We equip fire brigades that work in road tunnels and basements. We need a radio-controlled tracked smoke exhaust robot that goes in ahead of the crew and blows air and water mist at the fire.

1. Volume is 60 a year. Aim for a works cost of EUR 25,000 each, with no more than EUR 10,000 of tooling in total.
2. Move 50,000 m³/h of air, counting the air that the jet draws along, with fine mist in it. The operator aims the jet from level to 20° up. Turning the robot may aim it sideways.
3. A fire pump on site supplies up to 700 L/min at 1.0 MPa and can take water back. Our Storz 52 couplings have G2 internal threads.
4. Carry 300 kg of equipment on the deck.
5. Drive at 0.5 m/s or more, tow its own hoses, climb a 40% ramp with the load on, and climb a 200 mm step.
6. Work 2.5 hours on a charge. Our chargers are for 48 V batteries.
7. Pass a 900 mm clear doorway. Length is at most 1,200 mm, and height at most 1,350 mm at any aim.
8. Mass without hoses is at most 185 kg.
9. It works outdoors, in spray and smoke. Electrical parts are protected to IP65.
10. Guard the fan to ISO 13857. An emergency stop on the robot must stop everything that moves.
11. Control and picture must reach 1,000 m in the open. The driver needs lights and a camera.
12. A technician must reach the fuses and battery plugs without removing the fan.

The designer's answer:

## What the ramp, the kerb and the pump ask

I expect about 194 kg empty, so 494 kg with the load. On a 40% ramp that needs 494 × 9.81 × 0.371 = 1.8 kN, plus 0.2 kN for 5% rolling resistance. For a hard landing I put the whole 4.85 kN on the lower front wheels of one side. Equipment in the hull and on the deck must stand 3 g.

The load alone pulls down that ramp with 300 × 9.81 × 0.371 = 1.1 kN, and a bare deck would leave it to friction. The hatch plate therefore has four lashing eyes, which reach out over the lid's bevel. Two straps at 45° pull 0.8 kN each, which bends the root of an eye with about 38 MPa.

I estimate the empty robot's centre of mass 50 mm behind the hull's middle and 315 mm up. The tracks bear from 456 mm behind that middle to 306 mm ahead of it, and the load stands 212 mm ahead. Facing down the ramp, the robot tips when the load's centre of mass is (194 × (356 − 0.4 × 315) / 300 + 94) / 0.4 − 444 = about 160 mm above the deck, and sooner as the front springs dip. Facing up, the same sum gives 1.7 m, and across the ramp 0.9 m. So a loaded robot climbs forward and comes down backward, with the load's centre of mass at most 500 mm above the deck. The camera looks only forward, and the hoses leave rearward, into its path. So someone must watch it come down, from beside its path, and keep the hoses clear of the tracks. Ahead of the crew nobody can, so it needs a rear camera and lamp, and a guide that holds the hoses off the tracks.

The pump offers 10.5 kW at 630 L/min and 1.0 MPa. The fan needs about 4.8 kW (21 N m at 2,200 rpm, an estimate).

## Where the fan's power comes from

| Option | At the brief's limits | Result |
|---|---|---|
| Electric fan | 4.8 kW × 2.5 h = 12 kWh; at 1.92 kWh per 19 kg, about 120 kg of battery | too heavy |
| Petrol engine | needs clean air, and takes fuel into the fire | loses |
| Water turbine | uses the pump; a second hose returns the water | chosen |

The battery now only moves, aims and lights the robot. At a mean of 450 W, 2.5 hours take 1.13 kWh of its 1.92 kWh.

## Getting torque to a low rear sprocket

| Option | Why |
|---|---|
| Motors in line with the sprockets, behind the hull | exposed to water, with axles only 94 mm above the floor |
| Motors end to end in the hull | two of 184 mm leave 28 of the 396 mm between the side plates, too little for two reducers |
| Motors lengthwise, right-angle reducers, chain to the sprocket | fits, and stays in the sealed hull; chosen |

The chain runs 1:1 between 14-tooth wheels, 190.5 mm apart. Eccentric housings move the sprocket shaft to take up wear.

## Keeping the track on the ground

Rigid wheels would be lighter, but a kerb would then lift the hull on one wheel. Each side instead has two bell cranks on one pivot, each with a rocking two-wheel bogie. Their upper arms press two level coil-over dampers, with springs of 41 N/mm. A crank's 15° lifts its bogie about 33 mm.

The nose arm carries the front idlers on two stiffer dampers of 92 N/mm. A spring pushes the upper idler forward with about 450 N, which leaves some 270 N in the track.

## Force needed and force available

| Axis | Needs | Has | Load path |
|---|---|---|---|
| Each sprocket | 77 N m on the ramp, without hoses | 2.39 × 40 = 96 N m before losses; 85 rated, 170 peak | chain: 38 kN against 4.8 kN at peak; drive-shaft 6205: 5.5 kN against 7.8 kN static; sprocket-shaft 6305: 7.4 kN against 11.6 kN; reducer: 110 N m rated, so its short overload to the peak must be confirmed |
| Parking brake, each side | 69 N m | 4 × 40 = 160 N m | through the reducer |
| Fan tilt | about 50 N m without hoses: 32 kg, centre of mass about 0.16 m ahead of the pivot | 1,000 N × 94 mm = 94 N m at the shortest lever | self-locking screw |
| Fan rotor | 21 N m | about 20.7 N m if the water leaves without swirl | 6205 locates, 6005 floats |

The last row is tight. Three jets of 7 × 15.9 mm pass about 10.1 kg/s at 30 m/s, on a lever of 68 mm. More torque needs water leaving the runner with backward swirl, or faster jets. As 20.7 N m falls short before any loss, the jets must be narrowed: 6 mm would give 35 m/s and 10.1 × 35 × 0.068 = 24 N m. The speed must then be proved on water.

Eight M8 screws hold the turbine cover. At 1.0 MPa on a 216 mm bore each carries 4.6 kN, or 125 MPa.

## A fan that hands cannot reach

The drum's bore is 592 mm and the blade tips turn at 584 mm. In front, twelve rings, a disc and a hoop leave slots of at most 19.5 mm. They lie 121 mm or more from the blades, except the outermost, which is 11.8 mm wide and 114 mm away. ISO 13857 asks 120 mm for slots up to 20 mm, and 100 mm for slots up to 12 mm. The near side of the rear spiral's wire is about 18 mm from the blades. Slots of 7.5 mm would ask 20 mm there, so it is wound to slots of 5.9 mm at most, which ask 10 mm. That costs some air: the wire covers 34% of the inlet, against 29%.

The pivot is 781 mm above the floor, so the level drum clears the deck by 17 mm. The fan stands at the rear, which leaves about 200 mm of clear deck in front.

## Sixty a year, almost no tooling

The tooling limit rules out a die-cast lid and forged cranks. It allows a sand-casting pattern, and plates cut from a drawing.

| Pieces | Material | Process and what it asks |
|---|---|---|
| Hull skins, side plates | S235; pan S355; skins 2.28 mm, side plates 9.53 mm | laser or turret press, bent, welded; seats machined after welding |
| Lid | A356 | sand cast; draft, then machined seats |
| Side beams | 6061-T6, 7.94 mm | laser cut; bearing and pivot seats bored in one set-up |
| Crank plates | wear steel 450 HB, 6.35 mm | laser cut, reamed; they take the blows on the stops |
| Nose and bogie plates | S355 | laser cut, reamed |
| Drive shafts | 42CrMo4 | turned; keyseats and hexagons milled |
| Wheels, housings, turbine casing | 6061-T6 | turned from bar |
| Drum and guards | stainless 304 | rolled, spun, wire-formed, welded |
| Impeller | 6061 hub, 5052 blades | turned; laser cut and rolled; welded, balanced |

Tracks, chains, dampers, motors, reducers, battery, radios, actuator, seals and bearings are bought.

## Cables, hoses and the stop circuit

Battery current passes a 60 A fuse, the main switch and a contactor to two servo drivers. A 24 V converter, behind its own 10 A fuse, feeds the controller. The stop button on the left upright cuts the supply to the contactor, brakes and tilt; the brakes close without current. Tilt and stop cables plug into the rear wall, so lid and fan lift off together.

Both hoses leave rearward. Their couplings have 42 mm between them for a hand and spanner.

## Assembly and service

1. Weld and coat the hull. Fit drives and stub axles.
2. Build each running gear outward: inner beam, arms and dampers, outer beam, chain, case.
3. Slide the upper idler back, lever the track on, add the outer wheels and set the tension.
4. Fit battery and electrics, then the lid.
5. Build the fan on the bench and hang it between its uprights.

The front deck is a screwed hatch over the battery plugs. The main and charging fuses stand about 21 mm behind its opening, within a hand's reach. The converter's fuse sits on the left battery strap, inside the opening; at the converter it would be some 220 mm behind it, out of reach. The fan must be raised first, because the level drum covers the hatch's rear screws. A blown main or converter fuse leaves its actuator without power, so each robot needs a 24 V service battery that fits the actuator's plug; the model doesn't have this battery yet. The stop button doesn't reach that battery, so its lead needs a button that must be held down while the fan rises. The chain is tightened with its case off but the chain still fitted.

## Check against the brief

| Need | Verdict |
|---|---|
| 1 Cost | not costed; works cost and tooling must both be worked out before release; laser-cut plates, turned parts and one sand casting serve it |
| 2 Air, mist, aim | air to be tested once the jets are narrowed: I estimate 21,000 m³/h through the drum, less what the closer rear spiral costs, the rest drawn along; four mist nozzles, whose spray passes the rear guard and impeller, so its fineness must be tested; 0 to 20° is within the actuator's stroke, to be tested with charged hoses |
| 3 Water | G2 met; flow to be tested |
| 4 300 kg | hatch met for a load spread over its clear front part, at less than 28 MPa, or 84 MPa at 3 g, as a plate supported at its edges, against a yield of 130 MPa or more for 5052-H32; lid and suspension to be tested; four lashing eyes hold the load on the ramp, where the loaded robot must face uphill, with the load's centre of mass at most 500 mm above the deck |
| 5 Speed | met: 75 rpm × 8 × 60 mm = 0.6 m/s |
| 5 Ramp | within rated torque without hoses, by estimate (77 of 85 N m); with charged hoses the motors may exceed it, so their heating must be worked out for the longest hoses, then tested |
| 5 Hoses | on the level, 2 × 85 / 0.0764 = 2,225 N, less 240 N of rolling resistance, leaves about 2.0 kN to tow them with the load on; empty, the tracks slip at about 194 × 9.81 × 0.6 = 1.1 kN, taking a friction of 0.6; the hoses' drag must be measured |
| 5 Step | missed: about 120 mm without a run-up, by estimate; 200 mm asks for longer tracks, which add mass: would the buyer accept a lower step? |
| 6 Duration, 48 V | 48 V met; 2.5 hours hold at the assumed mean of 450 W, to be tested in use |
| 7 Size | met: 786 wide, 1,028 long, 1,216 high at 20° |
| 8 Mass | missed: 47 hull + 67 running gear with tracks + 17 drives + 19 battery + 6 electronics + 6 mount + 32 fan = 194 kg; thinner hull and running-gear plates must save this 9 kg and what the other changes add, once their strength is worked out |
| 9 IP65 | to be tested |
| 10 Guards | front met, with only 0.2 mm to spare on its outermost slot and about 1 mm on the distance of the others, so both must be gauged; rear met: its slots of 5.9 mm at most ask 10 mm, and the near side of its wire is about 18 mm from the blades; above 6 mm they would ask 20 mm, so with only 0.1 mm to spare they must be gauged too |
| 10 Stop | missed for the fan, which runs until the water is shut off; drive and tilt stop; a spring-closed inlet valve, held open by the stop circuit, must cut the water without a pressure surge, and the run-down be timed |
| 11 Radio | to be tested; front lamps and camera fitted, rear camera and lamp to be added |
| 12 Access | to be tested: all fuses and battery plugs are within reach through the hatch; the fan stays on but must be raised, by the service battery if the main or converter fuse has blown |

The rear fan costs step height, because it holds the centre of mass back. A load more than 781 − 296 − 444 = 41 mm tall also stands in the level jet, so the robot then carries or blows, but does not do both well. Must it do both at once? That is open until the buyer answers; if so, load or fan must move.

Not yet in the model below:

- holding up release: inlet valve, mass, step, narrower jets, rear camera and lamp, hose guide, service battery

design.py (build123d, millimetres) builds the pieces and their assembly, and ends with product, the parts list, where each made piece names the folder of its shop programs. Its other words: bodies: what moves as one, the first standing still; joins: how the copies of a body hold; joints: a tree, each at 0 in the pose drawn; stops: copies that meet at the end of a range; loops: pins that close a linkage; couples: gears, screws, belts and cables; rolls: how it runs on the floor; springs: their two ends; cables: drawn only; order: each copy with the way it comes from, and how far; show: about six seconds of the product at work; along: threaded on before the wire is fixed; bends: pressed aside as the other moves; carries: the load of its use; yearly: how many are made in a year; spec: the ratings, loads, sizes and flows of such a product; drives: what moves each axis; tools: tool points with their payload. Part 1 of 4:

FILE: design.py
"""Tracked firefighting smoke exhaust robot: a sprung rubber-track carrier with a water-driven fan.

x points forward, z up; the right side is -y. Across a track, w is measured outward from its middle.
In the fan, u runs forward along its axis from the tilt pivot, and v upward.
"""

from math import acos, asin, atan2, cos, degrees, dist, hypot, pi, radians, sin, sqrt, tan

from build123d import *


# Stock plate and sheet
THIN, SHEET, SIEVE, LIGHT, PLATE, BEAM, HEAVY = 1.52, 2.28, 3.04, 4.76, 6.35, 7.94, 9.53
GASKET, GASKET_ROOM, NIPPLE_GASKET, NIPPLE_GAP = 2, 1.6, 1, 0.8  # rubber sheet, and what it is squeezed to
GASKET_W, GROOVE_W = 5, 7
PITCH = {3: 0.5, 4: 0.7, 5: 0.8, 6: 1, 8: 1.25, 10: 1.5, 12: 1.75, 16: 2}
CLEAR = {3: 3.4, 4: 4.5, 5: 5.5, 6: 6.6, 8: 9, 10: 11, 12: 13}
SLIP, RUN, PRESS, SEAT, RUBBER_GRIP = 0.03, 0.06, 0.06, 0.02, 0.2  # on the diameter; a turning wheel grips its bearing by SEAT

# Hull
HULL_X, HULL_Y, HULL_CORNER = 365, 210, 14
BELLY_Z, WAIST_Z, TAIL_Z, SEAM_Z = 120, 212, 258, 372
SIDE_OUT = HULL_Y - SHEET
SIDE_IN = SIDE_OUT - HEAVY
SIDE_X, PAN_X, PAN_KNEE_X = 348.4, 340, 288
FLOOR_Z = BELLY_Z + 3 + SHEET
PAN_LINE = [(-HULL_X, TAIL_Z + SHEET / 2), (-PAN_X, TAIL_Z + SHEET / 2), (-PAN_X, FLOOR_Z - SHEET / 2),
            (PAN_KNEE_X, FLOOR_Z - SHEET / 2), (PAN_X, WAIST_Z + SHEET / 2), (HULL_X, WAIST_Z + SHEET / 2)]
CHIN = (Vector(PAN_LINE[4][0], 0, PAN_LINE[4][1]) - Vector(PAN_KNEE_X, 0, PAN_LINE[3][1]))
CHIN_FACE = Plane(Vector(PAN_KNEE_X, 0, PAN_LINE[3][1]) + CHIN / 2, x_dir=(0, 1, 0), z_dir=(CHIN.Z, 0, -CHIN.X)).offset(SHEET / 2)
SKID_SCREWS = [(y, 33) for y in (-170, -85, 0, 85, 170)] + [(y, -33) for y in (-170, 0, 170)]
BOSS_D, BOSS_L, BOSS_TAP = 12.7, 16, 10  # blind nuts inside the skin
SIDE_FLUTES, SIDE_FLUTE_Z, SIDE_FLUTE_LEAN, SIDE_FLUTE = [105 * k - 254 for k in range(6)], 338, 60, (38, 7, 1.5)  # their floor and depth
TOW_EYE, TOW_HOLE = (-372, 150), 22

# Lid
LID_Z, BEVEL_Z, BEVEL_TOP_Z, DECK_Z, BEVEL_RUN = SEAM_Z, 402, 438, 444, 50
LID_RIM, LID_REBATE, LID_ROOF_Z, LID_PAD_Z, LID_POCKET_Z, LID_NUT_Z = 24, 9, 438, 414, 420, 424  # inside
LID_SCREWS = ([(82 * (k - 3.5), s * (HULL_Y - 14)) for k in range(8) for s in (-1, 1)]
              + [(s * (HULL_X - 14), y) for y in (-149, -64, 64, 149) for s in (-1, 1)])
LID_STUDS = [(a * (HULL_X - 42), b * (HULL_Y - 42)) for a in (-1, 1) for b in (-1, 1)]
LID_SEATS = [(LID_SCREWS, 6, 11, BEVEL_Z), (LID_STUDS, 10, 25, LID_NUT_Z)]  # places, thread, counterbore, its floor
HATCH_AT, HATCH, HATCH_PITCH, HATCH_EDGE = (134, 0), (356, 314), 58, 9
HATCH_SCREWS = ([(HATCH_PITCH * (k - 2.5), s * (HATCH[1] / 2 - HATCH_EDGE)) for k in range(6) for s in (-1, 1)]
                + [(s * (HATCH[0] / 2 - HATCH_EDGE), HATCH_PITCH * (k - 1.5)) for k in range(4) for s in (-1, 1)])
HATCH_OPENING, HATCH_SEAL, HATCH_COLLAR_Z, HATCH_TAP = (300, 258, 16), (316, 274, 24), 423, (4, 8.5)
LASHING_EYES, LASHING_HOLE, LASHING_W = [(x - HATCH_AT[0], s * 172) for x in (84, 280) for s in (-1, 1)], 16, 32  # over the bevel's pockets

# Nose panel, in its own plane: across, up
NOSE = Plane((HULL_X, 0, 290), x_dir=(0, 1, 0), z_dir=(1, 0, 0))
PANEL_W, PANEL_H, PANEL_T, PANEL_RIM = 332, 124, 11, 3
LAMPS, LAMP_WINDOW, LAMP_GLASS, LAMP_EAR = [(-86, 0), (86, 0)], (72, 48), (80, 56, 4), 50
PORT, PORT_GLASS, CAMERA_EAR = (0, 10), (30, 4), 22
PORT_SCREWS = [(a * 22, b * (17 if a else 20)) for a in (-1, 0, 1) for b in (-1, 0, 1) if a or b]
PANEL_SCREWS = [(59 * k, v) for k in range(-2, 3) for v in (-55, 55)] + [(y, v) for y in (-159, 159) for v in (-28, 28)]
NOSE_OPENING, GLASS_SEAT, PORT_BORE, PORT_TAP, NOSE_UNIT_TAP = (292, 68), 4.5, 20, (3, 7.5), (4, 6.2)
PANEL_SEAL = (302, 84, 8)  # the middle line of its gasket and groove
PORT_RING_SCREWS = [(PORT[0] + a, PORT[1] + b) for a, b in PORT_SCREWS]
NOSE_UNIT_SCREWS = [(y + s * LAMP_EAR, -20 * s) for y, _ in LAMPS for s in (-1, 1)] + [(s * CAMERA_EAR, PORT[1] - 8.5) for s in (-1, 1)]
FLUTE = (3.97, 1.5)  # width, depth
FLUTES = ([([(s * 142 - 8, 11 * k - 42) for s in (-1, 1) for k in range(8)], (16, 0))]
          + [([(s * (24 + 17 * k), -38) for k in range(6)], (s * 7, -7)) for s in (-1, 1)])  # starts, run

# Rear wall, in its own plane: toward the right side, up
TAIL = Plane((-HULL_X, 0, 310), x_dir=(0, -1, 0), z_dir=(-1, 0, 0))
TAIL_FITTINGS = {"Breather": (160, 16), "Main switch": (100, 22), "Video antenna": (38, 16), "Actuator socket": (-20, 16),
                 "Charge socket": (-70, 22), "Stop socket": (-120, 16), "Command antenna": (-165, 16)}  # place, thread
MAST_OUT, MAST_TOP, WHIPS = 45, DECK_Z + 30, {"Command antenna": 340, "Video antenna": 105}  # half waves of 433 MHz and 1.4 GHz

# Track: 150 x 60 x 38
TRACK_Y, TRACK_W, TRACK_PITCH, TRACK_LINKS = 305, 150, 60, 38
TREAD, BELT, CORD = 10, 12, 4
RUN_Z = TREAD + BELT
LUG_ROOT, LUG_TIP, LUG_H, LUG_W = 26, 12, 16, (16, 33)
CROWN_R = 1900  # the stiff upper run stands in a bow

# Wheels: x, z
SPROCKET_TEETH, SPROCKET_W, NOTCH_AT, NOTCH_R, NOTCH_LEAN = 8, 54, 61.5, 9.5, 25
SPROCKET_R = SPROCKET_TEETH * TRACK_PITCH / (2 * pi) - CORD
IDLER_R, ROLLER_R, ROAD_R, WHEEL_W = 70, 34, 33, 28
CHAIN_PITCH, CHAIN_TEETH, CHAIN_SPAN, CHAIN_ROLLER = 15.875, 14, 12, 10.16  # ISO 10190 size 530, 38 links
CHAIN_INSIDE, CHAIN_OUTSIDE, CHAIN_PLATE, TOOTH_W = 9.53, 21.8, 15, 8.7
CHAIN_R, CHAIN_C, CHAIN_W = CHAIN_PITCH / 2 / sin(pi / CHAIN_TEETH), CHAIN_SPAN * CHAIN_PITCH, 66.5
DRIVE = (-294, 195)
CASE_ANGLE = degrees(asin((DRIVE[1] - RUN_Z - SPROCKET_R) / CHAIN_C))
SPROCKET = (DRIVE[0] - CHAIN_C * cos(radians(CASE_ANGLE)), RUN_Z + SPROCKET_R)
LOW_IDLER, HIGH_IDLER, ROLLER = (306, RUN_Z + IDLER_R), (386, 222), (-100, 320)
RIM_W = (51, TRACK_W / 2)  # idlers and top rollers run on the track's edges, with a guide between the lugs
RIM_BEARING, RIM_BEARING_W, AXLE_THREAD = (15, 35, 15.9), 70, 15.5  # 3202, where its outer face stands, and the thread beyond

# Suspension
MAIN_PIVOT, NOSE_PIVOT, PIVOT_D, END_PLAY = (-50, 165), (175, 160), 20, 0.4
BUSH_D, BUSH_FLANGE, BOGIE_BUSH_D, BOGIE_BUSH_FLANGE = 23, 1.5, 16, 1  # flanged bushes to ISO 3547
BEAM_W, BOGIE_W = 43, 20.5  # inner faces of the beams and the bogie plates
OUTER_W, INNER_W = (BEAM_W - k * (PLATE + BUSH_FLANGE + END_PLAY) for k in (1, 2))  # inner faces of the crank plates
STUB_GROOVE = (17.6, 3, 5)  # for an O-ring 17 x 1.5: diameter, and its sides from the flange
STUBS, STUB_LEAD = (MAIN_PIVOT, NOSE_PIVOT, ROLLER), 1  # the chamfer that leads that O-ring into the side plate
PIN_D, SPIGOT_D, PIN_TAP, BAR_TAP, SPACER_TUBE = 14, 10, (6, 13), (8, 13), (14.5, 19)
CRANK_EYE, CRANK_FOOT, BOGIE_STOP_R, BOGIE_SWING = (-70, 81), (-116, -75), 20, 12  # of the rear crank, from its pivot
CRANK_ELBOW, CRANK_KNEE = (CRANK_EYE[0] + 2, CRANK_EYE[1] - 26), (CRANK_FOOT[0] + 4, CRANK_FOOT[1] - 8)
CRANK_ARM, CRANK_RANGE, STOP_R, STOP_HEAD = 30, (-2, 15), (78, 61), 13
CRANK_ROOT_R = 12  # where the arms leave the hub, behind the beam
BOGIE_HALF, BOGIE_DROP = 52, MAIN_PIVOT[1] + CRANK_FOOT[1] - RUN_Z - ROAD_R
STRUT_L, STRUT_EYE, STRUT_TRAVEL, BUMPER_L = -2 * CRANK_EYE[0], 14, (-28, 8), 28  # the bumper takes the second half of the stroke
STRUT_W = INNER_W - STRUT_EYE / 2 - 0.2
NOSE_TRAVEL, NOSE_BUMPER_L, EYE_CORNERS = (-18, 8), 39, 21.5  # this bumper bears from 3 of stroke on; the body's eye passes its collar's thread
SPRING_L, SPRING_FREE, SPRING_SEAT = 86, 92, 27
MAIN_SPRING, NOSE_SPRING = (37, 5.3, 6), (38, 6.35, 5.5)  # diameter, wire, active coils: 41 and 92 N/mm
SPRING_D = MAIN_SPRING[0]
BEAM_EYE, NOSE_STRUT_SLOPE = (129, 238), -5
NOSE_EYE = (BEAM_EYE[0] + STRUT_L * cos(radians(NOSE_STRUT_SLOPE)), BEAM_EYE[1] + STRUT_L * sin(radians(NOSE_STRUT_SLOPE)))
NOSE_STOP, NOSE_RANGE = (-37, 0), (-2, 12)  # from the nose pivot, above the front road wheel's highest place

# Sprung take-up of the upper idler, forward from its axle on the line through the nose pivot
TAKE_UP_SLOPE = degrees(atan2(HIGH_IDLER[1] - NOSE_PIVOT[1], HIGH_IDLER[0] - NOSE_PIVOT[0]))
TAKE_UP = Pos(*HIGH_IDLER) * Rot(0, 0, TAKE_UP_SLOPE)
TAKE_UP_RANGE = (-1.5, 6)  # from its plunger to where the track holds it with the suspension fully in
TAKE_UP_SLOT, TAKE_UP_PLAY, TAKE_UP_RAIL = (-25, 14), 0.4, 25  # back to fit the track, and forward as it wears
BLOCK, BLOCK_AT, TONGUE, BLOCK_POCKET = (44.45, 31.75), -10, (42, 22, 3), (22, -11)  # the pocket's diameter and floor
TENSION_SPRING, TENSION_SPRING_L, TENSION_SPRING_FREE = (21, 3.2, 7), 37, 54  # 26 N/mm: 270 N in the track, 180 with the suspension fully in
PLUNGER_AT, PLUNGER_FLANGE, PLUNGER_TAP = BLOCK_POCKET[1] - TENSION_SPRING_L, 3, (8, 14)
TENSION_AT, TENSION_SQUARE, TENSION_SCREW_L = -99, 19.05, 80
TENSION_BAR = tuple((TAKE_UP * Pos(TENSION_AT, 0)).position)[:2]

# Chain case, along its length from the middle of the sprocket shaft's adjustment
CHAIN_TAKE_UP = 1.5
CASE_L, CASE_R, CASE_T, CASE_ROOM, CASE_WALL, CASE_CAP = CHAIN_C + CHAIN_TAKE_UP, 52, 34, 29, 6, 37
CASE_SCREWS = [(CASE_L / 2 + a, b) for a, b in ((43, 0), (16, 17), (16, -17), (-31, 0))]
CASE_TIE, CASE_BOSS, CASE_SCREW_SEAT, CASE_GROOVE = CASE_L / 2 - 9, 14, (11, 1), (2.7, 1.55)
CASE = Pos(*SPROCKET) * Rot(0, 0, CASE_ANGLE) * Pos(-CHAIN_TAKE_UP, 0)
CASE_END, CARRIER = tuple(CASE.position)[:2], tuple((CASE * Pos(143, 32.5)).position)[:2]  # the carrier roller lifts the track off the case
ECCENTRIC, THROW, THROW_RANGE = 4, CASE_ANGLE - 72, (-40, 4)  # where the throw points with a new chain, and how far it turns
CLAMP_R, CLAMP_ANGLES = 47, (76, 94)  # from the throw, so that the screws stay between the chain's strands
SPROCKET_SEAT = tuple((Pos(*SPROCKET) * Rot(0, 0, THROW) * Pos(-ECCENTRIC, 0)).position)[:2]
TIES = [(MAIN_PIVOT[0] + a * 112, MAIN_PIVOT[1] + 40) for a in (-1, 1)] + [BEAM_EYE, tuple((CASE * Pos(CASE_TIE, 0)).position)[:2]]

# Drive
B6001, B6005, B6205, B6305 = (12, 28, 8), (25, 47, 12), (25, 52, 15), (25, 62, 17)
PILOT_D, BOLT_CIRCLE, REDUCER_PILOT = 56, 70, 60
HOUSING_D, HOUSING_PILOT, HOUSING_CIRCLE, ECCENTRIC_D, ECCENTRIC_PILOT, HOUSING_T = 86, 58, 74, 106, 76, 8
SHAFT_D, SHAFT_HEX, SHAFT_END_W, RATIO = 25, 22, 74, 40
BEARING_W, HOUSING_END = 49, 51.5  # outer faces of the bearings and of their housings
DRIVE_SHOULDER_W, SPROCKET_HUB_W = BEARING_W - B6205[2], BEARING_W - B6305[2]
SPACER_D, SPACER_L = 92, TRACK_Y - BEAM_W - BEAM - SIDE_OUT
SPACER_GROOVE, SPACER_SCREW_SEAT, SPACER_TAP = (79.8, 85.2, 1.55), (11, 7.5), (6, 14)  # the groove takes an O-ring 80 x 2
DRIVE_ROOT_W = SIDE_IN + 2.3 - TRACK_Y  # the drive shaft's shoulder at the reducer
DRIVE_KEY_W, DRIVE_KEY_L, SPROCKET_KEY_L = DRIVE_ROOT_W - 23, 40, 56
REDUCER_IN, MOTOR_X, MOTOR_L = 122, 70, 120

# Battery and electrics
BATTERY, BATTERY_X, PAD, PAD_ROOM, PAD_X = (240, 320, 180), 125, (50, 25, 6), 4.2, 80
STRAP_Y, STRAP_HOLE_X = 100, 141
STRAP_SCREWS = [(a * STRAP_HOLE_X, b * STRAP_Y) for a in (-1, 1) for b in (-1, 1)]
TRAY_X, TRAY_Y, POST_D, POST_L, POST_TAP, MOUNT_L = (-306, -36), 170, 12.7, 116, (6, 12), 15
TRAY_Z = FLOOR_Z + POST_L + MOUNT_L
TRAY_POSTS = [(x, s * y) for x, y in ((-236, 155), (-48, 140)) for s in (-1, 1)]
BOARD, BOARD_AT, BOARD_LIFT = (130, 100, 1.6), (-108, 0), 10
BOARD_HOLES = [(a * 60, b * 45) for a in (-1, 1) for b in (-1, 1)]
PLUGS = {"video": (-57, 24), "stop": (-57, 0), "receiver": (-57, -24), "supply": (-40, -41), "contactor": (-18, -42), "right brake": (0, -42),
         "tilt": (22, -42), "bus": (44, -42), "left brake": (0, 42), "right lamp": (57, -14), "left lamp": (57, 14)}
UNITS = {  # places on the tray, body, screw holes in the foot
    "Motor driver": ([(-140, -118), (-140, 118)], (130, 97, 34), [(a * 71, b * 30) for a in (-1, 1) for b in (-1, 1)]),
    "Converter": ([(-268, -98)], (70, 60, 32), [(0, -37), (0, 37)]),
    "Contactor": ([(-268, 0)], (54, 54, 58), [(0, -35), (0, 35)]),
    "Fuse holder": ([(-49, 93)], (24, 56, 26), [(0, -34), (0, 34)]),
    "Charge guard": ([(-49, -93)], (24, 56, 22), [(0, -34), (0, 34)]),
    "Bus bar": ([(-254, 96)], (22, 70, 16), [(0, -42), (0, 42)]),
    "Command receiver": ([(-203, -33)], (40, 38, 18), [(0, -25), (0, 25)]),
    "Video transmitter": ([(-203, 33)], (40, 38, 22), [(0, -25), (0, 25)])}
BOARD_SCREWS = [(BOARD_AT[0] + a, BOARD_AT[1] + b) for a, b in BOARD_HOLES]
UNIT_SCREWS = [(x + a, y + b) for spots, _, feet in UNITS.values() for x, y in spots for a, b in feet]
FUSE_AT = (BATTERY_X, STRAP_Y, FLOOR_Z + BATTERY[2] + PAD_ROOM + SHEET)  # the converter's fuse, on the left battery strap
FUSE_SCREWS = [(y, x) for x, y in UNITS["Fuse holder"][2]]

# Fan mount
TILT_AT, TILT, TILT_RANGE = (-285, 781), 7, (0, 20)
FAN = Plane((TILT_AT[0], 0, TILT_AT[1]), x_dir=(0, 1, 0), z_dir=(cos(radians(TILT)), 0, sin(radians(TILT))))
UPRIGHT_Y, UPRIGHT_JOG, FOOT_Y, BEND_R = 163, (628, 722), 88, 12
FOOT_BOLTS = [(x, 122) for x in (-291, -264, -188)]
DECK_BOLTS, DECK_TAP = [(x, s * y) for x, y in FOOT_BOLTS for s in (-1, 1)], 19
YOKE_Y, YOKE_W, YOKE_BEND = 128, 72, 15  # inner face of the ears
EAR_Y = YOKE_Y + BEAM
HEAD_Y = EAR_Y + BUSH_FLANGE + 0.2  # inner face of the uprights' heads
UPRIGHT_LINE = [(FOOT_Y, DECK_Z + PLATE / 2), (UPRIGHT_Y - PLATE / 2, DECK_Z + PLATE / 2), (UPRIGHT_Y - PLATE / 2, UPRIGHT_JOG[0]),
                (HEAD_Y + PLATE / 2, UPRIGHT_JOG[1]), (HEAD_Y + PLATE / 2, TILT_AT[1] + 40)]
LEVER, JACK_FOOT, JACK_Y, JACK_EYE, JACK_PIN = (80, -120), (-228, 480), 110, 20, 10  # u, v; x, z
STOP_FACE = Plane((-267, UPRIGHT_Y, 602), x_dir=(1, 0, 0), z_dir=(0, 1, 0))  # on the left upright
STOP_BOX, STOP_SCREWS = (60, 64, 44), [(-37, 0), (37, 0)]

# Turbine, along u
CASING_D, CASING_BORE, CASING_U, CASING_FLOOR, CASING_WELL, WELL_D = 252, 216, (16, 80), 52, 36, 102
COVER_U, COVER_CIRCLE, FLANGE_D, FLANGE_CIRCLE, FLANGE_U = (74, 104), 235, 126, 106, 116
RUNNER_D, RUNNER_VANES, RING_D, JETS, JET_W, JET_R = 156, 16, 180, 3, 7, 68
INLET_ANGLE, INLET_R, OUTLET_R, PORT_D, NIPPLE_CIRCLE, RING_CIRCLE = 105, 80, 60, 45, 74, 136  # 42 between the couplings, for hand and spanner
MIST_R, G2, COUPLING_U, HOSE_D = 99, (59.6, 2.309), CASING_U[0] - NIPPLE_GAP - 25, 58
SPIDER_U, SPIDER_CIRCLE, FAN_COLLAR = 200, 70, 31
FAN_BEARINGS_U, WAVE_SPRING_U = (130, SPIDER_U - B6205[2]), 126  # a floating 6005 and a locating 6205
SEAL_D, SEAL_RING, SEAL_SEAT = 25, (39, 23), (40, 7.5)  # EN 12756: shaft; diameter and length of each half
SEAL_BOSS, DRAIN, SLINGER, SLINGER_U, WEEP_D = (50, 114), (62, 122), (44, 3), 116, 6  # diameter and front end of the seal's boss and of the room round it
MIST_SCREEN, MIST_SLOTS, MIST_ORIFICE = (8, 38), (12, 0.6, 7), 1.8  # diameter and reach of a nozzle's strainer; count, width and length of its slots
YOKE_LINE = [(s * (YOKE_Y + BEAM / 2), u) for s, u in ((-1, -30), (-1, FLANGE_U + BEAM / 2), (1, FLANGE_U + BEAM / 2), (1, -30))]

# Drum, guards and impeller
DRUM_R, DRUM_U, FLARE_R, FLARE_L, LIP_R, TRIM_R, TRIM_W = 296, (175, 390), 8, 12, 317, 320, 12
GUARD_TURN, SPOKES, SPOKE_D, GUARD_WIRE, GUARD_U = -15, 8, 4, 3, 394
GUARD_RINGS = [81 + 16.5 * k for k in range(12)]
DISC_D = 120  # wide enough to keep a hand out of the first ring (ISO 13857)
HOOP_R = 285  # keeps a hand out between the last ring and the drum (ISO 13857)
TAB_U, TAB_W, TAB_OFFSET = 368, 20, 6.5
SPOKE_U = GUARD_U - (SPOKE_D + GUARD_WIRE) / 2 + 0.03
SPOKE_R = sqrt((DRUM_R - 0.2 - PLATE - SPOKE_D / 2) ** 2 + TAB_OFFSET ** 2)
STAY_D, STAY_FROM, SPIDER_R = 12.7, 48, 86
SPIRAL = [88.5, 91, *[93 + 4.45 * k for k in range(45)], 290.5, 293]  # its radius at each half turn: no gap over 5.9 from plate to drum (ISO 13857)
STAY_U = SPIDER_U + PLATE + STAY_D / 2 - 0.03
BLADES, BLADE_U, TIP_R, HUB_D, HUB_U = 9, (227, 269.5), 292, 170, (223, 259, 274, 304)
BLADE_ANGLE, BLADE_SHIFT, BLADE_SKEW, BLADE_ROLL = 49, 13, 20, 220  # at the root; off the radius; of the roll to the span; its radius
TANGS, TANG_W, TANG_L, TANG_HOLE, TRIM_CIRCLE = (-15, 15), 4.5, 6, 7, 130

ON = (Align.CENTER, Align.CENTER, Align.MIN)
UNDER = (Align.CENTER, Align.CENTER, Align.MAX)


# ---------------------------------------------------------------- sketches and features

def polar(r, angle, about=(0, 0)):
    return (about[0] + r * cos(radians(angle)), about[1] + r * sin(radians(angle)))


def ring_of(circle, count, start=0, about=(0, 0)):
    """Points evenly spaced on a bolt circle."""
    return [polar(circle / 2, start + 360 * k / count, about) for k in range(count)]


def relative(point, origin):
    return (point[0] - origin[0], point[1] - origin[1])


def outline(*corners, on=Plane.XY):
    """A closed outline; a corner is (x, y), or (x, y, radius)."""
    with BuildSketch(on) as sketch:
        Polygon(*[c[:2] for c in corners], align=None)
        for x, y, radius in (c for c in corners if len(c) > 2):
            fillet(sketch.vertices().sort_by_distance((x, y, 0))[0], radius)
    return sketch.sketch


def half_section(*corners):
    """The half section of a turned piece; a corner is (diameter, z), or (diameter, z, chamfer)."""
    points = [Vector(c[0] / 2, c[1]) for c in corners]
    cut = []
    for k, (point, corner) in enumerate(zip(points, corners)):
        sides = (points[k - 1], points[(k + 1) % len(points)])
        cut += [point + (side - point).normalized() * corner[2] for side in sides] if len(corner) > 2 else [point]
    return outline(*[(p.X, p.Y) for p in cut], on=Plane.XZ)


def bent(points, thickness, radius, on=Plane.XY):
    """The section of a bent sheet, from the corners of its middle line and the inner radius."""
    with BuildSketch(on) as sketch:
        with BuildLine():
            FilletPolyline(*points, radius=radius + thickness / 2)
        trace(line_width=thickness)
    return sketch.sketch


def slot(a, b, width):
    with BuildSketch() as sketch:
        SlotCenterPoint(((a[0] + b[0]) / 2, (a[1] + b[1]) / 2), b, width)
    return sketch.sketch


def arc_slot(radius, start, end, width):
    with BuildSketch() as sketch:
        SlotArc(Edge.make_three_point_arc(*[polar(radius, a) for a in (start, (start + end) / 2, end)]), width)
    return sketch.sketch


def oval(inset):
    """The chain case's outline, so far inside."""
    return slot((0, 0), (CASE_L, 0), 2 * (CASE_R - inset))


def octagon(inset, corner=None):
    """The corners of the hull's plan, so far inside its skin."""
    x, y, c = HULL_X - inset, HULL_Y - inset, corner or HULL_CORNER - inset * (2 - sqrt(2))
    return [(c - x, -y), (x - c, -y), (x, c - y), (x, y - c), (x - c, y), (c - x, y), (-x, y - c), (-x, c - y)]


def pierce(points, d):
    """Round holes in the sketch at hand."""
    with Locations(*points):
        Circle(d / 2, mode=Mode.SUBTRACT)


def drill(face, points, d, depth):
    """Holes down from a plane of the piece at hand."""
    with Locations(*[face.location * Pos(*p) for p in points]):
        Cylinder(d / 2, depth, align=UNDER, mode=Mode.SUBTRACT)


def tap(face, points, size, depth):
    """Blind tapped holes, drilled three pitches deeper."""
    drill(face, points, size, depth)
    drill(face, points, round(size - PITCH[size] + 0.01, 1), depth + 3 * PITCH[size])


def countersink(face, points, size):
    """Seats for ISO 10642 heads."""
    with Locations(*[face.location * Pos(*p) for p in points]):
        Cone(CLEAR[size] / 2, 1.12 * size, 1.12 * size - CLEAR[size] / 2, align=UNDER, mode=Mode.SUBTRACT)


def top(z):
    return Plane.XY.offset(z)


def underside(z):
    """Looks down; x stays, y is reversed."""
    return Plane((0, 0, z), x_dir=(1, 0, 0), z_dir=(0, 0, -1))


KEYS = {6: (6, 3.5, 2.8), 8: (7, 4, 3.3)}  # DIN 6885 width: height, depth in the shaft, depth in the hub


def keyseat(d, width, z, length):
    """The pocket for a key in a shaft along z, on its +x side."""
    with BuildSketch(Plane.YZ.offset(d / 2 - KEYS[width][1])) as sketch:
        with Locations((0, z)):
            SlotOverall(length, width, rotation=90)
    return sketch.sketch


def keyway(d, width):
    with BuildSketch() as sketch:
        Rectangle(d / 2 + KEYS[width][2], width, align=(Align.MIN, Align.CENTER))
    return sketch.sketch


# ---------------------------------------------------------------- the track's way round its wheels

def track_arcs():
    """Centre, radius, first and last angle of each arc of the track's inner face, clockwise from the sprocket."""
    a, b, gap = CROWN_R - ROLLER_R, CROWN_R - IDLER_R, dist(ROLLER, HIGH_IDLER)
    toward = lambda p, q: degrees(atan2(q[1] - p[1], q[0] - p[0]))
    crown = polar(a, toward(ROLLER, HIGH_IDLER) - degrees(acos((a * a + gap * gap - b * b) / (2 * a * gap))), ROLLER)
    rise = toward(SPROCKET, CARRIER) + degrees(acos((SPROCKET_R - ROLLER_R) / dist(SPROCKET, CARRIER)))
    span, front = toward(CARRIER, ROLLER) + 90, toward(HIGH_IDLER, LOW_IDLER) + 90
    first, last = toward(crown, ROLLER), toward(crown, HIGH_IDLER)
    return [(SPROCKET, SPROCKET_R, 270, rise), (CARRIER, ROLLER_R, rise, span), (ROLLER, ROLLER_R, span, first), (crown, CROWN_R, first, last),
            (HIGH_IDLER, IDLER_R, last, front), (LOW_IDLER, IDLER_R, front, -90)]


def loop_face(arcs, out):
    """What lies inside a loop of arcs and their tangents, grown by out."""
    with BuildSketch() as sketch:
        with BuildLine():
            for (c, r, a, b), (next_c, next_r, next_a, _) in zip(arcs, arcs[1:] + arcs[:1]):
                ThreePointArc(*[polar(r + out, angle, c) for angle in (a, (a + b) / 2, b)])
                if dist(polar(r, b, c), polar(next_r, next_a, next_c)) > 0.1:
                    Line(polar(r + out, b, c), polar(next_r + out, next_a, next_c))
        make_face()
    return sketch.sketch


def loop_stations(arcs, out, count, shift=0):
    """Places at even steps round a loop, measured out from it; their y points outward."""
    runs = []
    for (c, r, a, b), (next_c, next_r, next_a, _) in zip(arcs, arcs[1:] + arcs[:1]):
        runs += [(radians(a - b) * (r + out), c, r, a, True), (dist(polar(r, b, c), polar(next_r, next_a, next_c)), c, r, b, False)]
    places = []
    for k in range(count):
        s = (k + shift) % count * sum(run[0] for run in runs) / count
        for length, c, r, angle, curved in runs:
            if s <= length:
                angle -= degrees(s / (r + out)) * curved
                places.append(Pos(*polar(r, angle, c)) * Rot(0, 0, angle - 90) * Pos(s * (not curved), 0))
                break
            s -= length
    return places


TRACK_ARCS = track_arcs()
CHAIN_ARCS = [((0, 0), CHAIN_R, 270, 90), ((CHAIN_C, 0), CHAIN_R, 90, -90)]
CRANK_STOPS = [polar(r, degrees(atan2(arm[1], arm[0]) + way * asin((CRANK_ARM + STOP_HEAD) / 2 / r)) - end)
               for r, arm, end, way in zip(STOP_R, (CRANK_ELBOW, CRANK_KNEE), CRANK_RANGE, (1, -1))]


# ---------------------------------------------------------------- hull

def make_side_plate():
    """The lower side wall, which carries the drive and the stub axles."""
    with BuildPart() as part:
        with BuildSketch():
            add(outline((-SIDE_X, BELLY_Z, 6), (PAN_KNEE_X + 8, BELLY_Z, 10), (SIDE_X, WAIST_Z - 3), (SIDE_X, WAIST_Z + 10),
                        (ROLLER[0] + 70, WAIST_Z + 10, 20), (ROLLER[0] + 32, ROLLER[1] + 26, 16), (ROLLER[0] - 32, ROLLER[1] + 26, 16),
                        (ROLLER[0] - 72, TAIL_Z + 12, 20), (-SIDE_X, TAIL_Z + 12)))
            add(slot((-SIDE_X, TOW_EYE[1]), TOW_EYE, 2 * TOW_HOLE))  # a towing eye
            pierce([TOW_EYE], TOW_HOLE)
            pierce([DRIVE], REDUCER_PILOT)
            pierce(ring_of(BOLT_CIRCLE, 4, 45, DRIVE), CLEAR[6])
            pierce(STUBS, PIVOT_D)
        extrude(amount=HEAVY)
        chamfer(part.edges().filter_by(GeomType.CIRCLE).filter_by(lambda e: any(dist(at, tuple(e.arc_center)[:2]) < 1 for at in STUBS)), STUB_LEAD)
    return part.part


def make_belly_pan():
    """Rear wall, floor and sloping chin, with a lip at each end that closes the hull's corners."""
    with BuildPart() as part:
        extrude(bent(PAN_LINE, SHEET, SHEET, Plane.XZ), amount=SIDE_OUT, both=True)
        with BuildSketch():
            add(outline(*octagon(SHEET)))
            Rectangle(2 * HULL_X, 2 * SIDE_OUT - 3, mode=Mode.INTERSECT)
            with GridLocations(0, 2 * HULL_Y, 1, 2):
                Rectangle(2 * SIDE_X + 0.2, 2 * (HULL_Y - SIDE_IN), mode=Mode.SUBTRACT)
        extrude(amount=SEAM_Z, mode=Mode.INTERSECT)
        drill(CHIN_FACE, SKID_SCREWS, CLEAR[5], SHEET)
    return part.part


BAND_LINE = [(0, SHEET / 2 - HULL_Y), *octagon(SHEET / 2)[1:5], (0, HULL_Y - SHEET / 2)]
REAR_BAND_LINE = [(-x, -y) for x, y in BAND_LINE]


def side_flutes(places):
    """A row of slanted flutes, embossed into both sides of the band at hand."""
    length, width, depth = SIDE_FLUTE
    for s in (-1, 1):
        for y, mode in ((SIDE_OUT, Mode.ADD), (HULL_Y, Mode.SUBTRACT)):
            with BuildSketch(Plane.XZ.offset(s * y)) as flutes:
                with Locations(*[(x, SIDE_FLUTE_Z) for x in places]):
                    SlotOverall(length + 2 * depth, width + 2 * depth, rotation=SIDE_FLUTE_LEAN)
            extrude(flutes.sketch, amount=-s * depth, taper=45, mode=mode)


def make_front_band():
    with BuildPart() as part:
        extrude(bent(BAND_LINE, SHEET, SHEET, top(WAIST_Z)), amount=SEAM_Z - WAIST_Z)
        with BuildSketch(NOSE):
            RectangleRounded(*NOSE_OPENING, 6)
            with Locations(*PANEL_SCREWS):
                Circle(CLEAR[4] / 2)
        extrude(amount=-10, mode=Mode.SUBTRACT)
        side_flutes([x for x in SIDE_FLUTES if x > 0])
    return part.part


def make_rear_band():
    """Its lower edge rises over the drive spacers."""
    with BuildPart() as part:
        extrude(bent(REAR_BAND_LINE, SHEET, SHEET, top(WAIST_Z)), amount=SEAM_Z - WAIST_Z)
        with BuildSketch(Plane.XZ):
            add(outline((-HULL_X, WAIST_Z), (-140, WAIST_Z), (-180, TAIL_Z, 15), (-HULL_X, TAIL_Z)))
            with Locations(ROLLER):
                Circle(21)
        extrude(amount=HULL_Y, both=True, mode=Mode.SUBTRACT)
        for place, thread in TAIL_FITTINGS.values():
            drill(TAIL, [(place, 0)], thread + 0.4, SHEET)
        side_flutes([x for x in SIDE_FLUTES if x < 0])
    return part.part


def make_boss(size):
    """Seal welded behind a screw's hole, so that no water follows the thread"""
    with BuildPart() as part:
        Cylinder(BOSS_D / 2, BOSS_L, align=UNDER)
        tap(top(0), [(0, 0)], size, BOSS_TAP)
    return part.part


def make_panel_boss():
    return make_boss(4)


def make_skid_boss():
    return make_boss(5)


def make_top_flange():
    with BuildPart() as part:
        with BuildSketch():
            add(outline(*[(*c, SHEET) for c in octagon(SHEET)]))
            add(outline(*[(*c, 10) for c in octagon(LID_RIM + 2, 50)]), mode=Mode.SUBTRACT)
            pierce(LID_SCREWS, 6)
            pierce(LID_STUDS, 10)
        extrude(amount=HEAVY)
    return part.part


def make_lid_gasket():
    """Lies in the lid's rebate, outside the screws, which clamp metal on metal."""
    with BuildPart() as part:
        with BuildSketch():
            add(outline(*octagon(0.5)))
            add(outline(*octagon(LID_REBATE - 1)), mode=Mode.SUBTRACT)
        extrude(amount=GASKET)
    return part.part


def plan(inset, z):
    x, y = HULL_X - inset, HULL_Y - inset
    return outline((-x, -y), (x, -y), (x, y), (-x, y), on=top(z))


def before_hatch(z, margin):
    """All that lies ahead of the hatch's rear edge."""
    x, y = HATCH_AT[0] - HATCH[0] / 2 - margin, HULL_Y
    return outline((x, -y), (HULL_X, -y), (HULL_X, y), (x, y), on=top(z))


def seal_band(size, breadth):
    """A gasket or its groove, from the length, width and corner radius of its middle line."""
    w, h, radius = size
    with BuildSketch() as sketch:
        RectangleRounded(w + breadth, h + breadth, radius + breadth / 2)
        RectangleRounded(w - breadth, h - breadth, radius - breadth / 2, mode=Mode.SUBTRACT)
    return sketch.sketch


HATCH_SEAT = Plane((*HATCH_AT, BEVEL_TOP_Z))


def lid_room():
    """The hollow under the lid, with a pad under each upright and a collar under the hatch"""
    with BuildPart() as room:
        loft([plan(LID_RIM - 0.3, LID_Z - 10), plan(LID_RIM + 0.7, BEVEL_Z - 7), plan(LID_RIM + 48, LID_ROOF_Z)], ruled=True)
        extrude(outline(*octagon(LID_RIM - 4, 62), on=top(LID_Z - 10)), amount=DECK_Z - LID_Z, taper=2, mode=Mode.INTERSECT)
        with BuildSketch(top(LID_PAD_Z)):
            with GridLocations(2 * HULL_X, 2 * HULL_Y, 1, 2), Locations((-HULL_X, 0)):
                RectangleRounded(2 * (HULL_X + FOOT_BOLTS[-1][0] + 16), 2 * (HULL_Y - FOOT_BOLTS[0][1] + 16), 12)
        extrude(amount=DECK_Z - LID_PAD_Z, taper=-20, mode=Mode.SUBTRACT)
        extrude(before_hatch(HATCH_COLLAR_Z, 4), amount=DECK_Z - HATCH_COLLAR_Z, taper=-20, mode=Mode.SUBTRACT)
        fillet(room.edges().filter_by(lambda e: e.center().Z > LID_Z - 9), 4)
    return room.part


def make_lid(machined=True):
    """A sand casting with a pocketed bevel, a raised deck for the fan, and a seat for the hatch."""
    rise = BEVEL_TOP_Z - BEVEL_Z
    with BuildPart() as part:
        extrude(outline(*octagon(0), on=top(LID_Z)), amount=BEVEL_TOP_Z - LID_Z, taper=1.2)
        loft([plan(-BEVEL_RUN, BEVEL_Z - rise), plan(BEVEL_RUN, BEVEL_TOP_Z)], mode=Mode.INTERSECT)
        extrude(plan(BEVEL_RUN + 3, BEVEL_TOP_Z), amount=DECK_Z - BEVEL_TOP_Z, taper=15)
        fillet(part.faces().filter_by(Plane.XY).sort_by(Axis.Z)[-2].inner_wires()[0].edges(), 2)
        with BuildPart(mode=Mode.SUBTRACT) as pockets:
            with BuildSketch(top(LID_POCKET_Z)):
                with GridLocations(168, 2 * (HULL_Y - 28), 4, 2):
                    RectangleRounded(90, 24, 4)
                for y, length in ((-115, 52), (0, 72), (115, 52)):
                    with Locations((0, y)), GridLocations(2 * (HULL_X - 28), 0, 2, 1):
                        RectangleRounded(24, length, 4)
            extrude(amount=BEVEL_TOP_Z - LID_POCKET_Z, taper=-8)
            fillet(pockets.edges().group_by(Axis.Z)[0], 2)
        add(lid_room(), mode=Mode.SUBTRACT)
        with BuildSketch(Plane((*HATCH_AT, HATCH_COLLAR_Z))):
            RectangleRounded(*HATCH_OPENING)
        extrude(amount=DECK_Z - HATCH_COLLAR_Z, taper=-2, mode=Mode.SUBTRACT)
        if machined:
            extrude(before_hatch(BEVEL_TOP_Z, 1), amount=DECK_Z - BEVEL_TOP_Z, mode=Mode.SUBTRACT)
            extrude(HATCH_SEAT * seal_band(HATCH_SEAL, GROOVE_W), amount=-GASKET_ROOM, mode=Mode.SUBTRACT)
            tap(HATCH_SEAT, HATCH_SCREWS, *HATCH_TAP)
            with BuildSketch(top(LID_Z)):
                add(outline(*octagon(-1)))
                add(outline(*octagon(LID_REBATE)), mode=Mode.SUBTRACT)
            extrude(amount=GASKET_ROOM, mode=Mode.SUBTRACT)
            for points, size, seat, seat_z in LID_SEATS:
                drill(top(DECK_Z), points, CLEAR[size], DECK_Z - LID_Z)
                drill(top(DECK_Z), points, seat, DECK_Z - seat_z)
            tap(top(DECK_Z), DECK_BOLTS, 10, DECK_TAP)
    return part.part


def make_hatch():
    with BuildPart() as part:
        with BuildSketch():
            RectangleRounded(*HATCH, 4)
            for x, y in LASHING_EYES:
                add(slot((x, 0), (x, y), LASHING_W))
            pierce(LASHING_EYES, LASHING_HOLE)
            pierce(HATCH_SCREWS, CLEAR[4])
        extrude(amount=PLATE)
        countersink(top(PLATE), HATCH_SCREWS, 4)
    return part.part


def make_hatch_gasket():
    """Lies against its groove's inner wall"""
    (w, h, radius), play = HATCH_SEAL, GROOVE_W - GASKET_W
    with BuildPart() as part:
        extrude(seal_band((w - play, h - play, radius - play / 2), GASKET_W), amount=GASKET)
    return part.part


def make_skid_plate():
    """Guards the chin; the pan shows through its windows."""
    with BuildPart() as part:
        with BuildSketch():
            RectangleRounded(376, 84, 6)
            add(outline((-38, -18, 3), (38, -18, 3), (48, 2, 3), (38, 22, 3), (-38, 22, 3), (-48, 2, 3)), mode=Mode.SUBTRACT)
            for s in (-1, 1):
                add(outline((s * 62, -26, 3), (s * 156, -26, 3), (s * 156, -4, 3), (s * 72, -4, 3)), mode=Mode.SUBTRACT)
                add(outline((s * 72, 6, 3), (s * 156, 6, 3), (s * 156, 22, 3), (s * 64, 22, 3)), mode=Mode.SUBTRACT)
            pierce(SKID_SCREWS, CLEAR[5])
        extrude(amount=LIGHT)
    return part.part


def make_lamp_panel():
    """The nose: two rimmed lamp windows, the camera port, level flutes at the ends and slanted ones below."""
    w, h = PANEL_W / 2, PANEL_H / 2
    with BuildPart() as part:
        extrude(outline((-w, -h, 4), (w, -h, 4), (w, h - 7, 4), (w - 42, h), (42 - w, h), (-w, h - 7, 4)), amount=PANEL_T)
        extrude(seal_band(PANEL_SEAL, GROOVE_W), amount=GASKET_ROOM, mode=Mode.SUBTRACT)
        with BuildSketch(top(PANEL_T)):
            with Locations(*LAMPS):
                RectangleRounded(LAMP_WINDOW[0] + 10, LAMP_WINDOW[1] + 10, 6)
        extrude(amount=PANEL_RIM)
        with BuildSketch():
            with Locations(*LAMPS):
                RectangleRounded(*LAMP_WINDOW, 3.5)
        extrude(amount=PANEL_T + PANEL_RIM, mode=Mode.SUBTRACT)
        with BuildSketch():
            with Locations(*LAMPS):
                RectangleRounded(LAMP_GLASS[0] + 2, LAMP_GLASS[1] + 2, 3.5)
        extrude(amount=GLASS_SEAT, mode=Mode.SUBTRACT)
        with BuildSketch(top(PANEL_T)):
            for starts, (dx, dy) in FLUTES:
                for x, y in starts:
                    add(slot((x, y), (x + dx, y + dy), FLUTE[0]))
        extrude(amount=-FLUTE[1], mode=Mode.SUBTRACT)
        drill(top(PANEL_T), [PORT], PORT_BORE, PANEL_T)
        drill(top(PANEL_T), [PORT], PORT_GLASS[0] + 2, GLASS_SEAT)
        drill(top(PANEL_T), PANEL_SCREWS, CLEAR[4], PANEL_T)
        tap(top(PANEL_T), PORT_RING_SCREWS, *PORT_TAP)
        tap(underside(0), [(y, -v) for y, v in NOSE_UNIT_SCREWS], *NOSE_UNIT_TAP)
    return part.part


def make_panel_gasket():
    with BuildPart() as part:
        extrude(seal_band(PANEL_SEAL, GASKET_W), amount=GASKET)
    return part.part


def make_port_ring():
    with BuildPart() as part:
        with BuildSketch():
            RectangleRounded(58, 52, 8)
            pierce([(0, 0)], 22)
            pierce(PORT_SCREWS, CLEAR[3])
        extrude(amount=HEAVY)
    return part.part


def make_battery_frame():
    """Welded to the floor round the battery"""
    with BuildPart() as part:
        with BuildSketch():
            RectangleRounded(BATTERY[0] + 22, BATTERY[1] + 22, 8)
            with GridLocations(0, 2 * STRAP_Y, 1, 2):
                RectangleRounded(2 * STRAP_HOLE_X + 24, 40, 6)
            RectangleRounded(BATTERY[0] + 2, BATTERY[1] + 2, 4, mode=Mode.SUBTRACT)
            pierce(STRAP_SCREWS, 6)
        extrude(amount=PLATE)
    return part.part


def make_battery_pad():
    """Foam, squeezed between strap and battery"""
    with BuildPart() as part:
        with BuildSketch():
            RectangleRounded(*PAD[:2], 3)
        extrude(amount=PAD[2])
    return part.part


def strap_line():
    leg, high, foot = BATTERY[0] / 2 + 1 + SHEET / 2, BATTERY[2] + PAD_ROOM - PLATE + SHEET / 2, STRAP_HOLE_X + 10
    return [(-foot, SHEET / 2), (-leg, SHEET / 2), (-leg, high), (leg, high), (leg, SHEET / 2), (foot, SHEET / 2)]


def make_battery_strap():
    with BuildPart() as part:
        extrude(bent(strap_line(), SHEET, SHEET, Plane.XZ), amount=PAD[1] / 2, both=True)
        drill(top(SHEET), [(-STRAP_HOLE_X, 0), (STRAP_HOLE_X, 0)], CLEAR[6], SHEET)
    return part.part


def make_fuse_plate():
    """Welded on the left battery strap, under the hatch, for the converter's fuse"""
    with BuildPart() as part:
        with BuildSketch():
            Rectangle(84, 24)
            pierce(FUSE_SCREWS, 4)
        extrude(amount=PLATE)
    return part.part


def make_tray_post():
    with BuildPart() as part:
        Cylinder(POST_D / 2, POST_L, align=ON)
        tap(top(POST_L), [(0, 0)], *POST_TAP)
    return part.part


def make_tray():
    """Carries the electrics over the motors, and spreads the drivers' heat"""
    with BuildPart() as part:
        with BuildSketch():
            with Locations((sum(TRAY_X) / 2, 0)):
                RectangleRounded(TRAY_X[1] - TRAY_X[0], 2 * TRAY_Y, 8)
            pierce(TRAY_POSTS, CLEAR[6])
            pierce(BOARD_SCREWS, 3)
            pierce(UNIT_SCREWS, 4)
        extrude(amount=LIGHT)
    return part.part


def make_controller_board():
    with BuildPart() as part:
        with BuildSketch():
            Rectangle(*BOARD[:2])
            pierce(BOARD_HOLES, 3.2)
        extrude(amount=BOARD[2])
    return part.part


# ---------------------------------------------------------------- running gear

def stub_root():
    """The end of a stub axle that goes through the side plate to its nut, sealed by an O-ring in the bore; z = 0 is the plate's outer face."""
    d, (groove, near, far) = PIVOT_D - SLIP, STUB_GROOVE
    return [(0, -34), (16, -34, 1.5), (16, -12.5), (13, -11), (13, -8.5), (d, -8.5, 0.5), (d, -far), (groove, -far), (groove, -near), (d, -near), (d, 0)]


def make_pivot_stub():
    """Carries both beams, and the cranks or the nose arm between them"""
    shoulder, seat = SPACER_L - 0.3, TRACK_Y + BEAM_W - SIDE_OUT
    with BuildPart() as part:
        revolve(half_section(*stub_root(), (43, 0, 0.5), (43, 8), (32, 20), (32, shoulder, 0.5), (PIVOT_D - RUN, shoulder),
                             (PIVOT_D - RUN, seat, 0.4), (14 - SLIP, seat), (14 - SLIP, seat + BEAM - 0.6, 0.5), (0, seat + BEAM - 0.6)), Axis.Z)
        tap(top(seat + BEAM - 0.6), [(0, 0)], 8, 16)
    return part.part


def make_roller_stub():
    """Carries both top rollers and the guide roller"""
    shoulder, end = TRACK_Y - RIM_BEARING_W - SIDE_OUT, TRACK_Y + RIM_BEARING_W - SIDE_OUT - 0.5
    d = RIM_BEARING[0] - SLIP / 2
    with BuildPart() as part:
        revolve(half_section(*stub_root(), (37, 0, 0.5), (37, 6), (20, 18), (20, shoulder, 0.3), (d, shoulder), (d, end, 0.5),
                             (9.8, end), (9.8, end + 2.2), (12, end + 3.3), (12, end + AXLE_THREAD, 1.2), (0, end + AXLE_THREAD)), Axis.Z)
    return part.part


HOUSING_SCREWS = ring_of(HOUSING_CIRCLE, 4, 45 + CASE_ANGLE, DRIVE)
CLAMP_SCREWS = [polar(CLAMP_R, THROW + angle, SPROCKET_SEAT) for angle in CLAMP_ANGLES]
STOP_PIN = (NOSE_PIVOT[0] + NOSE_STOP[0], NOSE_PIVOT[1] + NOSE_STOP[1])


def beam_holes(outer):
    """Places by diameter; those of 6 are tapped."""
    stops = [(MAIN_PIVOT[0] + (a if outer else -a), MAIN_PIVOT[1] + b) for a, b in CRANK_STOPS]
    both = {ECCENTRIC_PILOT: [SPROCKET_SEAT], SPIGOT_D: [*TIES, STOP_PIN, CARRIER], 8.1: stops}
    if outer:
        return {**both, HOUSING_PILOT: [DRIVE], 14: [MAIN_PIVOT, NOSE_PIVOT], CLEAR[6]: HOUSING_SCREWS, 6: [tuple((CASE * Pos(*p)).position)[:2] for p in CASE_SCREWS]}
    return {**both, PILOT_D: [DRIVE], PIVOT_D: [MAIN_PIVOT, NOSE_PIVOT], CLEAR[6]: ring_of(BOLT_CIRCLE, 4, 0, DRIVE)}


BEAM_WINDOW = (126, 222)

def make_beam(outer):
    """The perforated side beam, with an oval leg down to the sprocket."""
    x, z = MAIN_PIVOT
    with BuildPart() as part:
        with BuildSketch():
            add(outline((-272, 233), (x, z + 31, 60), (x + 112, z + 58, 16), (102, 213, 6), polar(14, 140, BEAM_EYE), polar(14, 0, BEAM_EYE),
                        (146, 203, 10), polar(33, 70, NOSE_PIVOT), polar(33, -90, NOSE_PIVOT), (139, 136), (141, 128, 2), (128, 128, 2), (127, 141),
                        (x + 110, z - 8, 40), (x, z - 24, 80), (-272, 168)))
            add(oval(0).moved(CASE))
            with Locations(BEAM_EYE):
                Circle(14)
            with Locations(NOSE_PIVOT):
                Circle(33)
            slots = [((-205, 194), (-147, 183), 17), ((-117, 179), (-94, 175), 12), ((83, 186), (118, 176), 17)]
            for a, b, width in slots + [((-16, 174), (40, 186), 15)] * outer:
                add(slot(a, b, width), mode=Mode.SUBTRACT)
            with Locations(SPROCKET_SEAT):
                add(arc_slot(CLAMP_R, *[THROW + a + b for a, b in zip(CLAMP_ANGLES, THROW_RANGE)], CLEAR[6]), mode=Mode.SUBTRACT)
            add(outline(*[(BEAM_WINDOW[0] + a, BEAM_WINDOW[1] + b, 3) for a, b in ((-16, -15), (6, -20), (2, 8))]), mode=Mode.SUBTRACT)
            for d, spots in beam_holes(outer).items():
                pierce(spots, d)
        extrude(amount=BEAM)
    return part.part


def make_outer_beam():
    return make_beam(True)


def make_inner_beam():
    return make_beam(False)


CRANK_PINS = (CRANK_EYE, CRANK_FOOT, (CRANK_FOOT[0], CRANK_FOOT[1] - BOGIE_STOP_R))


def make_crank_plate():
    """A bell crank: the bogie hangs on its lower arm, and its upper arm presses the springs."""
    stop, elbow, knee = CRANK_PINS[2], CRANK_ELBOW, CRANK_KNEE
    with BuildPart() as part:
        with BuildSketch() as sketch:
            Circle(24)
            for a, b in (((0, 0), knee), (CRANK_FOOT, stop), ((0, 0), elbow), (elbow, CRANK_EYE)):
                add(slot(a, b, CRANK_ARM - 2 * (a != (0, 0))))
            fillet([corner for corner in sketch.vertices() if -CRANK_ARM < corner.X < 0], CRANK_ROOT_R)
            for end, start, finish in ((knee, 0.24, 0.82), (elbow, 0.42, 0.78)):
                add(slot((end[0] * start, end[1] * start), (end[0] * finish, end[1] * finish), 10), mode=Mode.SUBTRACT)
            pierce([(0, 0)], BUSH_D)
            pierce(CRANK_PINS, SPIGOT_D)
        extrude(amount=PLATE)
    return part.part


def make_bogie_plate():
    """Rocks on the crank until the stop pin meets an end of its slot."""
    h, drop = BOGIE_HALF, BOGIE_DROP
    with BuildPart() as part:
        with BuildSketch():
            add(outline((-h, -drop - 12), (-18, -drop - 6, 40), (18, -drop - 6, 40), (h, -drop - 12), polar(12, 65, (h, -drop)), (18, -12, 12),
                        (13, 0), (-13, 0), (-18, -12, 12), polar(12, 115, (-h, -drop))))
            Circle(13)
            with Locations((-h, -drop), (h, -drop)):
                Circle(12)
            add(arc_slot(BOGIE_STOP_R, -90 - BOGIE_SWING + 0.6, -90 + BOGIE_SWING - 0.6, PIN_D + 0.4), mode=Mode.SUBTRACT)
            for s in (-1, 1):
                add(slot((s * 25, -25), (s * 35, -29), 7), mode=Mode.SUBTRACT)
            pierce([(0, 0)], BOGIE_BUSH_D)
            pierce([(-h, -drop), (h, -drop)], 8.2)
        extrude(amount=LIGHT)
    return part.part


def make_nose_plate():
    """The nose arm: the lower idler's axle, a guide for the upper one, the spring eye, and a tail with a slot for its stop."""
    low, eye, bar = (relative(p, NOSE_PIVOT) for p in (LOW_IDLER, NOSE_EYE, TENSION_BAR))
    along = lambda s, t=0: relative(tuple((TAKE_UP * Pos(s, t)).position), NOSE_PIVOT)
    (back, front), tip = TAKE_UP_SLOT, along(TAKE_UP_SLOT[1])
    stop_r, stop_angle = hypot(*NOSE_STOP), degrees(atan2(NOSE_STOP[1], NOSE_STOP[0]))
    with BuildPart() as part:
        with BuildSketch():
            add(outline((0, 32), (eye[0] - 13, 36, 5), (eye[0] - 13, eye[1]), polar(13, 35, eye), (eye[0] + 28, 48, 8), (*along(-62, TAKE_UP_RAIL), 10),
                        along(front, TAKE_UP_RAIL), polar(TAKE_UP_RAIL, -28, tip), (low[0] + 62, -38, 20), polar(19, -65, low), polar(19, -135, low), (76, -32, 20), (0, -32)))
            Circle(32)
            add(slot((0, 0), polar(stop_r, stop_angle - 5), 38))
            for centre, radius in ((eye, 13), (tip, TAKE_UP_RAIL), (low, 19)):
                with Locations(centre):
                    Circle(radius)
            add(slot((62, 2), (104, 2), 17), mode=Mode.SUBTRACT)
            add(outline((eye[0] - 5, 36, 2), (eye[0] + 12, 36, 2), (eye[0] - 5, 57, 2)), mode=Mode.SUBTRACT)
            add(outline((136, 8, 6), (146, -36, 6), (186, -22, 6), (200, 28, 6)), mode=Mode.SUBTRACT)
            with Locations(along(BLOCK_AT + (back + front) / 2)):
                RectangleRounded(TONGUE[0] + front - back, TONGUE[1] + TAKE_UP_PLAY, TONGUE[2], rotation=TAKE_UP_SLOPE, mode=Mode.SUBTRACT)
            add(arc_slot(stop_r, stop_angle - NOSE_RANGE[1] + 0.3, stop_angle - NOSE_RANGE[0] - 0.3, PIN_D + 0.4), mode=Mode.SUBTRACT)
            pierce([(0, 0)], BUSH_D)
            pierce([low], RIM_BEARING[0])
            pierce([eye], SPIGOT_D)
            pierce([bar], 8.4)
        extrude(amount=PLATE)
    return part.part


def pin_section(d, length, plate):
    """A pin between two plates, with a spigot in each."""
    spigot, end = SPIGOT_D - RUN, plate - 0.5
    return half_section((0, -end), (spigot, -end, 0.5), (spigot, 0), (d, 0, 0.2), (d, length, 0.2), (spigot, length), (spigot, length + end, 0.5), (0, length + end))


def make_cross_pin(length, plate):
    """Its spigots stand in reamed holes, and a screw in each end draws the plate onto its shoulder."""
    end = plate - 0.5
    with BuildPart() as part:
        revolve(pin_section(PIN_D - RUN, length, plate), Axis.Z)
        for face in (top(length + end), underside(-end)):
            tap(face, [(0, 0)], *PIN_TAP)
    return part.part


def make_crank_pin():
    return make_cross_pin(OUTER_W + INNER_W, PLATE)


def make_nose_pin():
    return make_cross_pin(2 * OUTER_W, PLATE)


def make_beam_tie():
    return make_cross_pin(2 * BEAM_W, BEAM)


def make_stop_pin():
    """Shut in between the beams; both nose plates meet it at the ends of their swing"""
    with BuildPart() as part:
        revolve(pin_section(PIN_D - RUN, 2 * BEAM_W - 0.1, BEAM), Axis.Z)
    return part.part


def make_carrier_pin():
    """The carrier roller's axle, shut in between the beams and bedded in sealant"""
    with BuildPart() as part:
        revolve(pin_section(RIM_BEARING[0] - SLIP / 2, 2 * BEAM_W - 0.1, BEAM), Axis.Z)
    return part.part


def make_tube(bore, d, length):
    with BuildPart() as part:
        revolve(half_section((bore, 0, 0.3), (d, 0, 0.3), (d, length, 0.3), (bore, length, 0.3)), Axis.Z)
    return part.part


def make_side_spacer():
    return make_tube(*SPACER_TUBE, OUTER_W - INNER_W - 0.1)


def make_tie_spacer():
    return make_tube(*SPACER_TUBE, BEAM_W - INNER_W - 0.1)


def make_middle_spacer():
    return make_tube(*SPACER_TUBE, 2 * STRUT_W - STRUT_EYE - 0.2)


def make_carrier_tube():
    return make_tube(15.5, 21, BEAM_W - RIM_BEARING[2] / 2 - 0.05)


def make_axle_collar():
    return make_tube(15.5, 21, RIM_BEARING_W - RIM_BEARING[2] - OUTER_W - PLATE)


def make_guide_tube():
    return make_tube(15.5, 21, OUTER_W - RIM_BEARING[2] / 2)


def make_roller_tube():
    return make_tube(15.5, 21, RIM_BEARING_W - 1.5 * RIM_BEARING[2])


def make_road_wheel():
    w, seat, d = WHEEL_W / 2, WHEEL_W / 2 - B6001[2], B6001[1] - SEAT
    with BuildPart() as part:
        revolve(half_section((24, -seat), (d, -seat), (d, -w, 0.5), (2 * ROAD_R, -w, 2), (2 * ROAD_R, w, 2), (d, w, 0.5), (d, seat), (24, seat)), Axis.Z)
    return part.part


def make_wheel_spigot():
    """Two of these meet inside a road wheel as its axle"""
    d = B6001[0] - SLIP / 2
    with BuildPart() as part:
        revolve(half_section((8.2, 0), (d, 0, 0.5), (d, WHEEL_W / 2 + 0.1), (16, WHEEL_W / 2 + 0.1), (16, BOGIE_W, 0.3), (8.2, BOGIE_W)), Axis.Z)
    return part.part


RIM_T, IDLER_HOLES, IDLER_HOLE_D = RIM_W[1] - RIM_W[0], ring_of(84, 6), 30
GUIDE_LIP, GUIDE_HOLES, GUIDE_HOLE_D = (WHEEL_W + RIM_BEARING[2]) / 2, ring_of(76, 6), 28
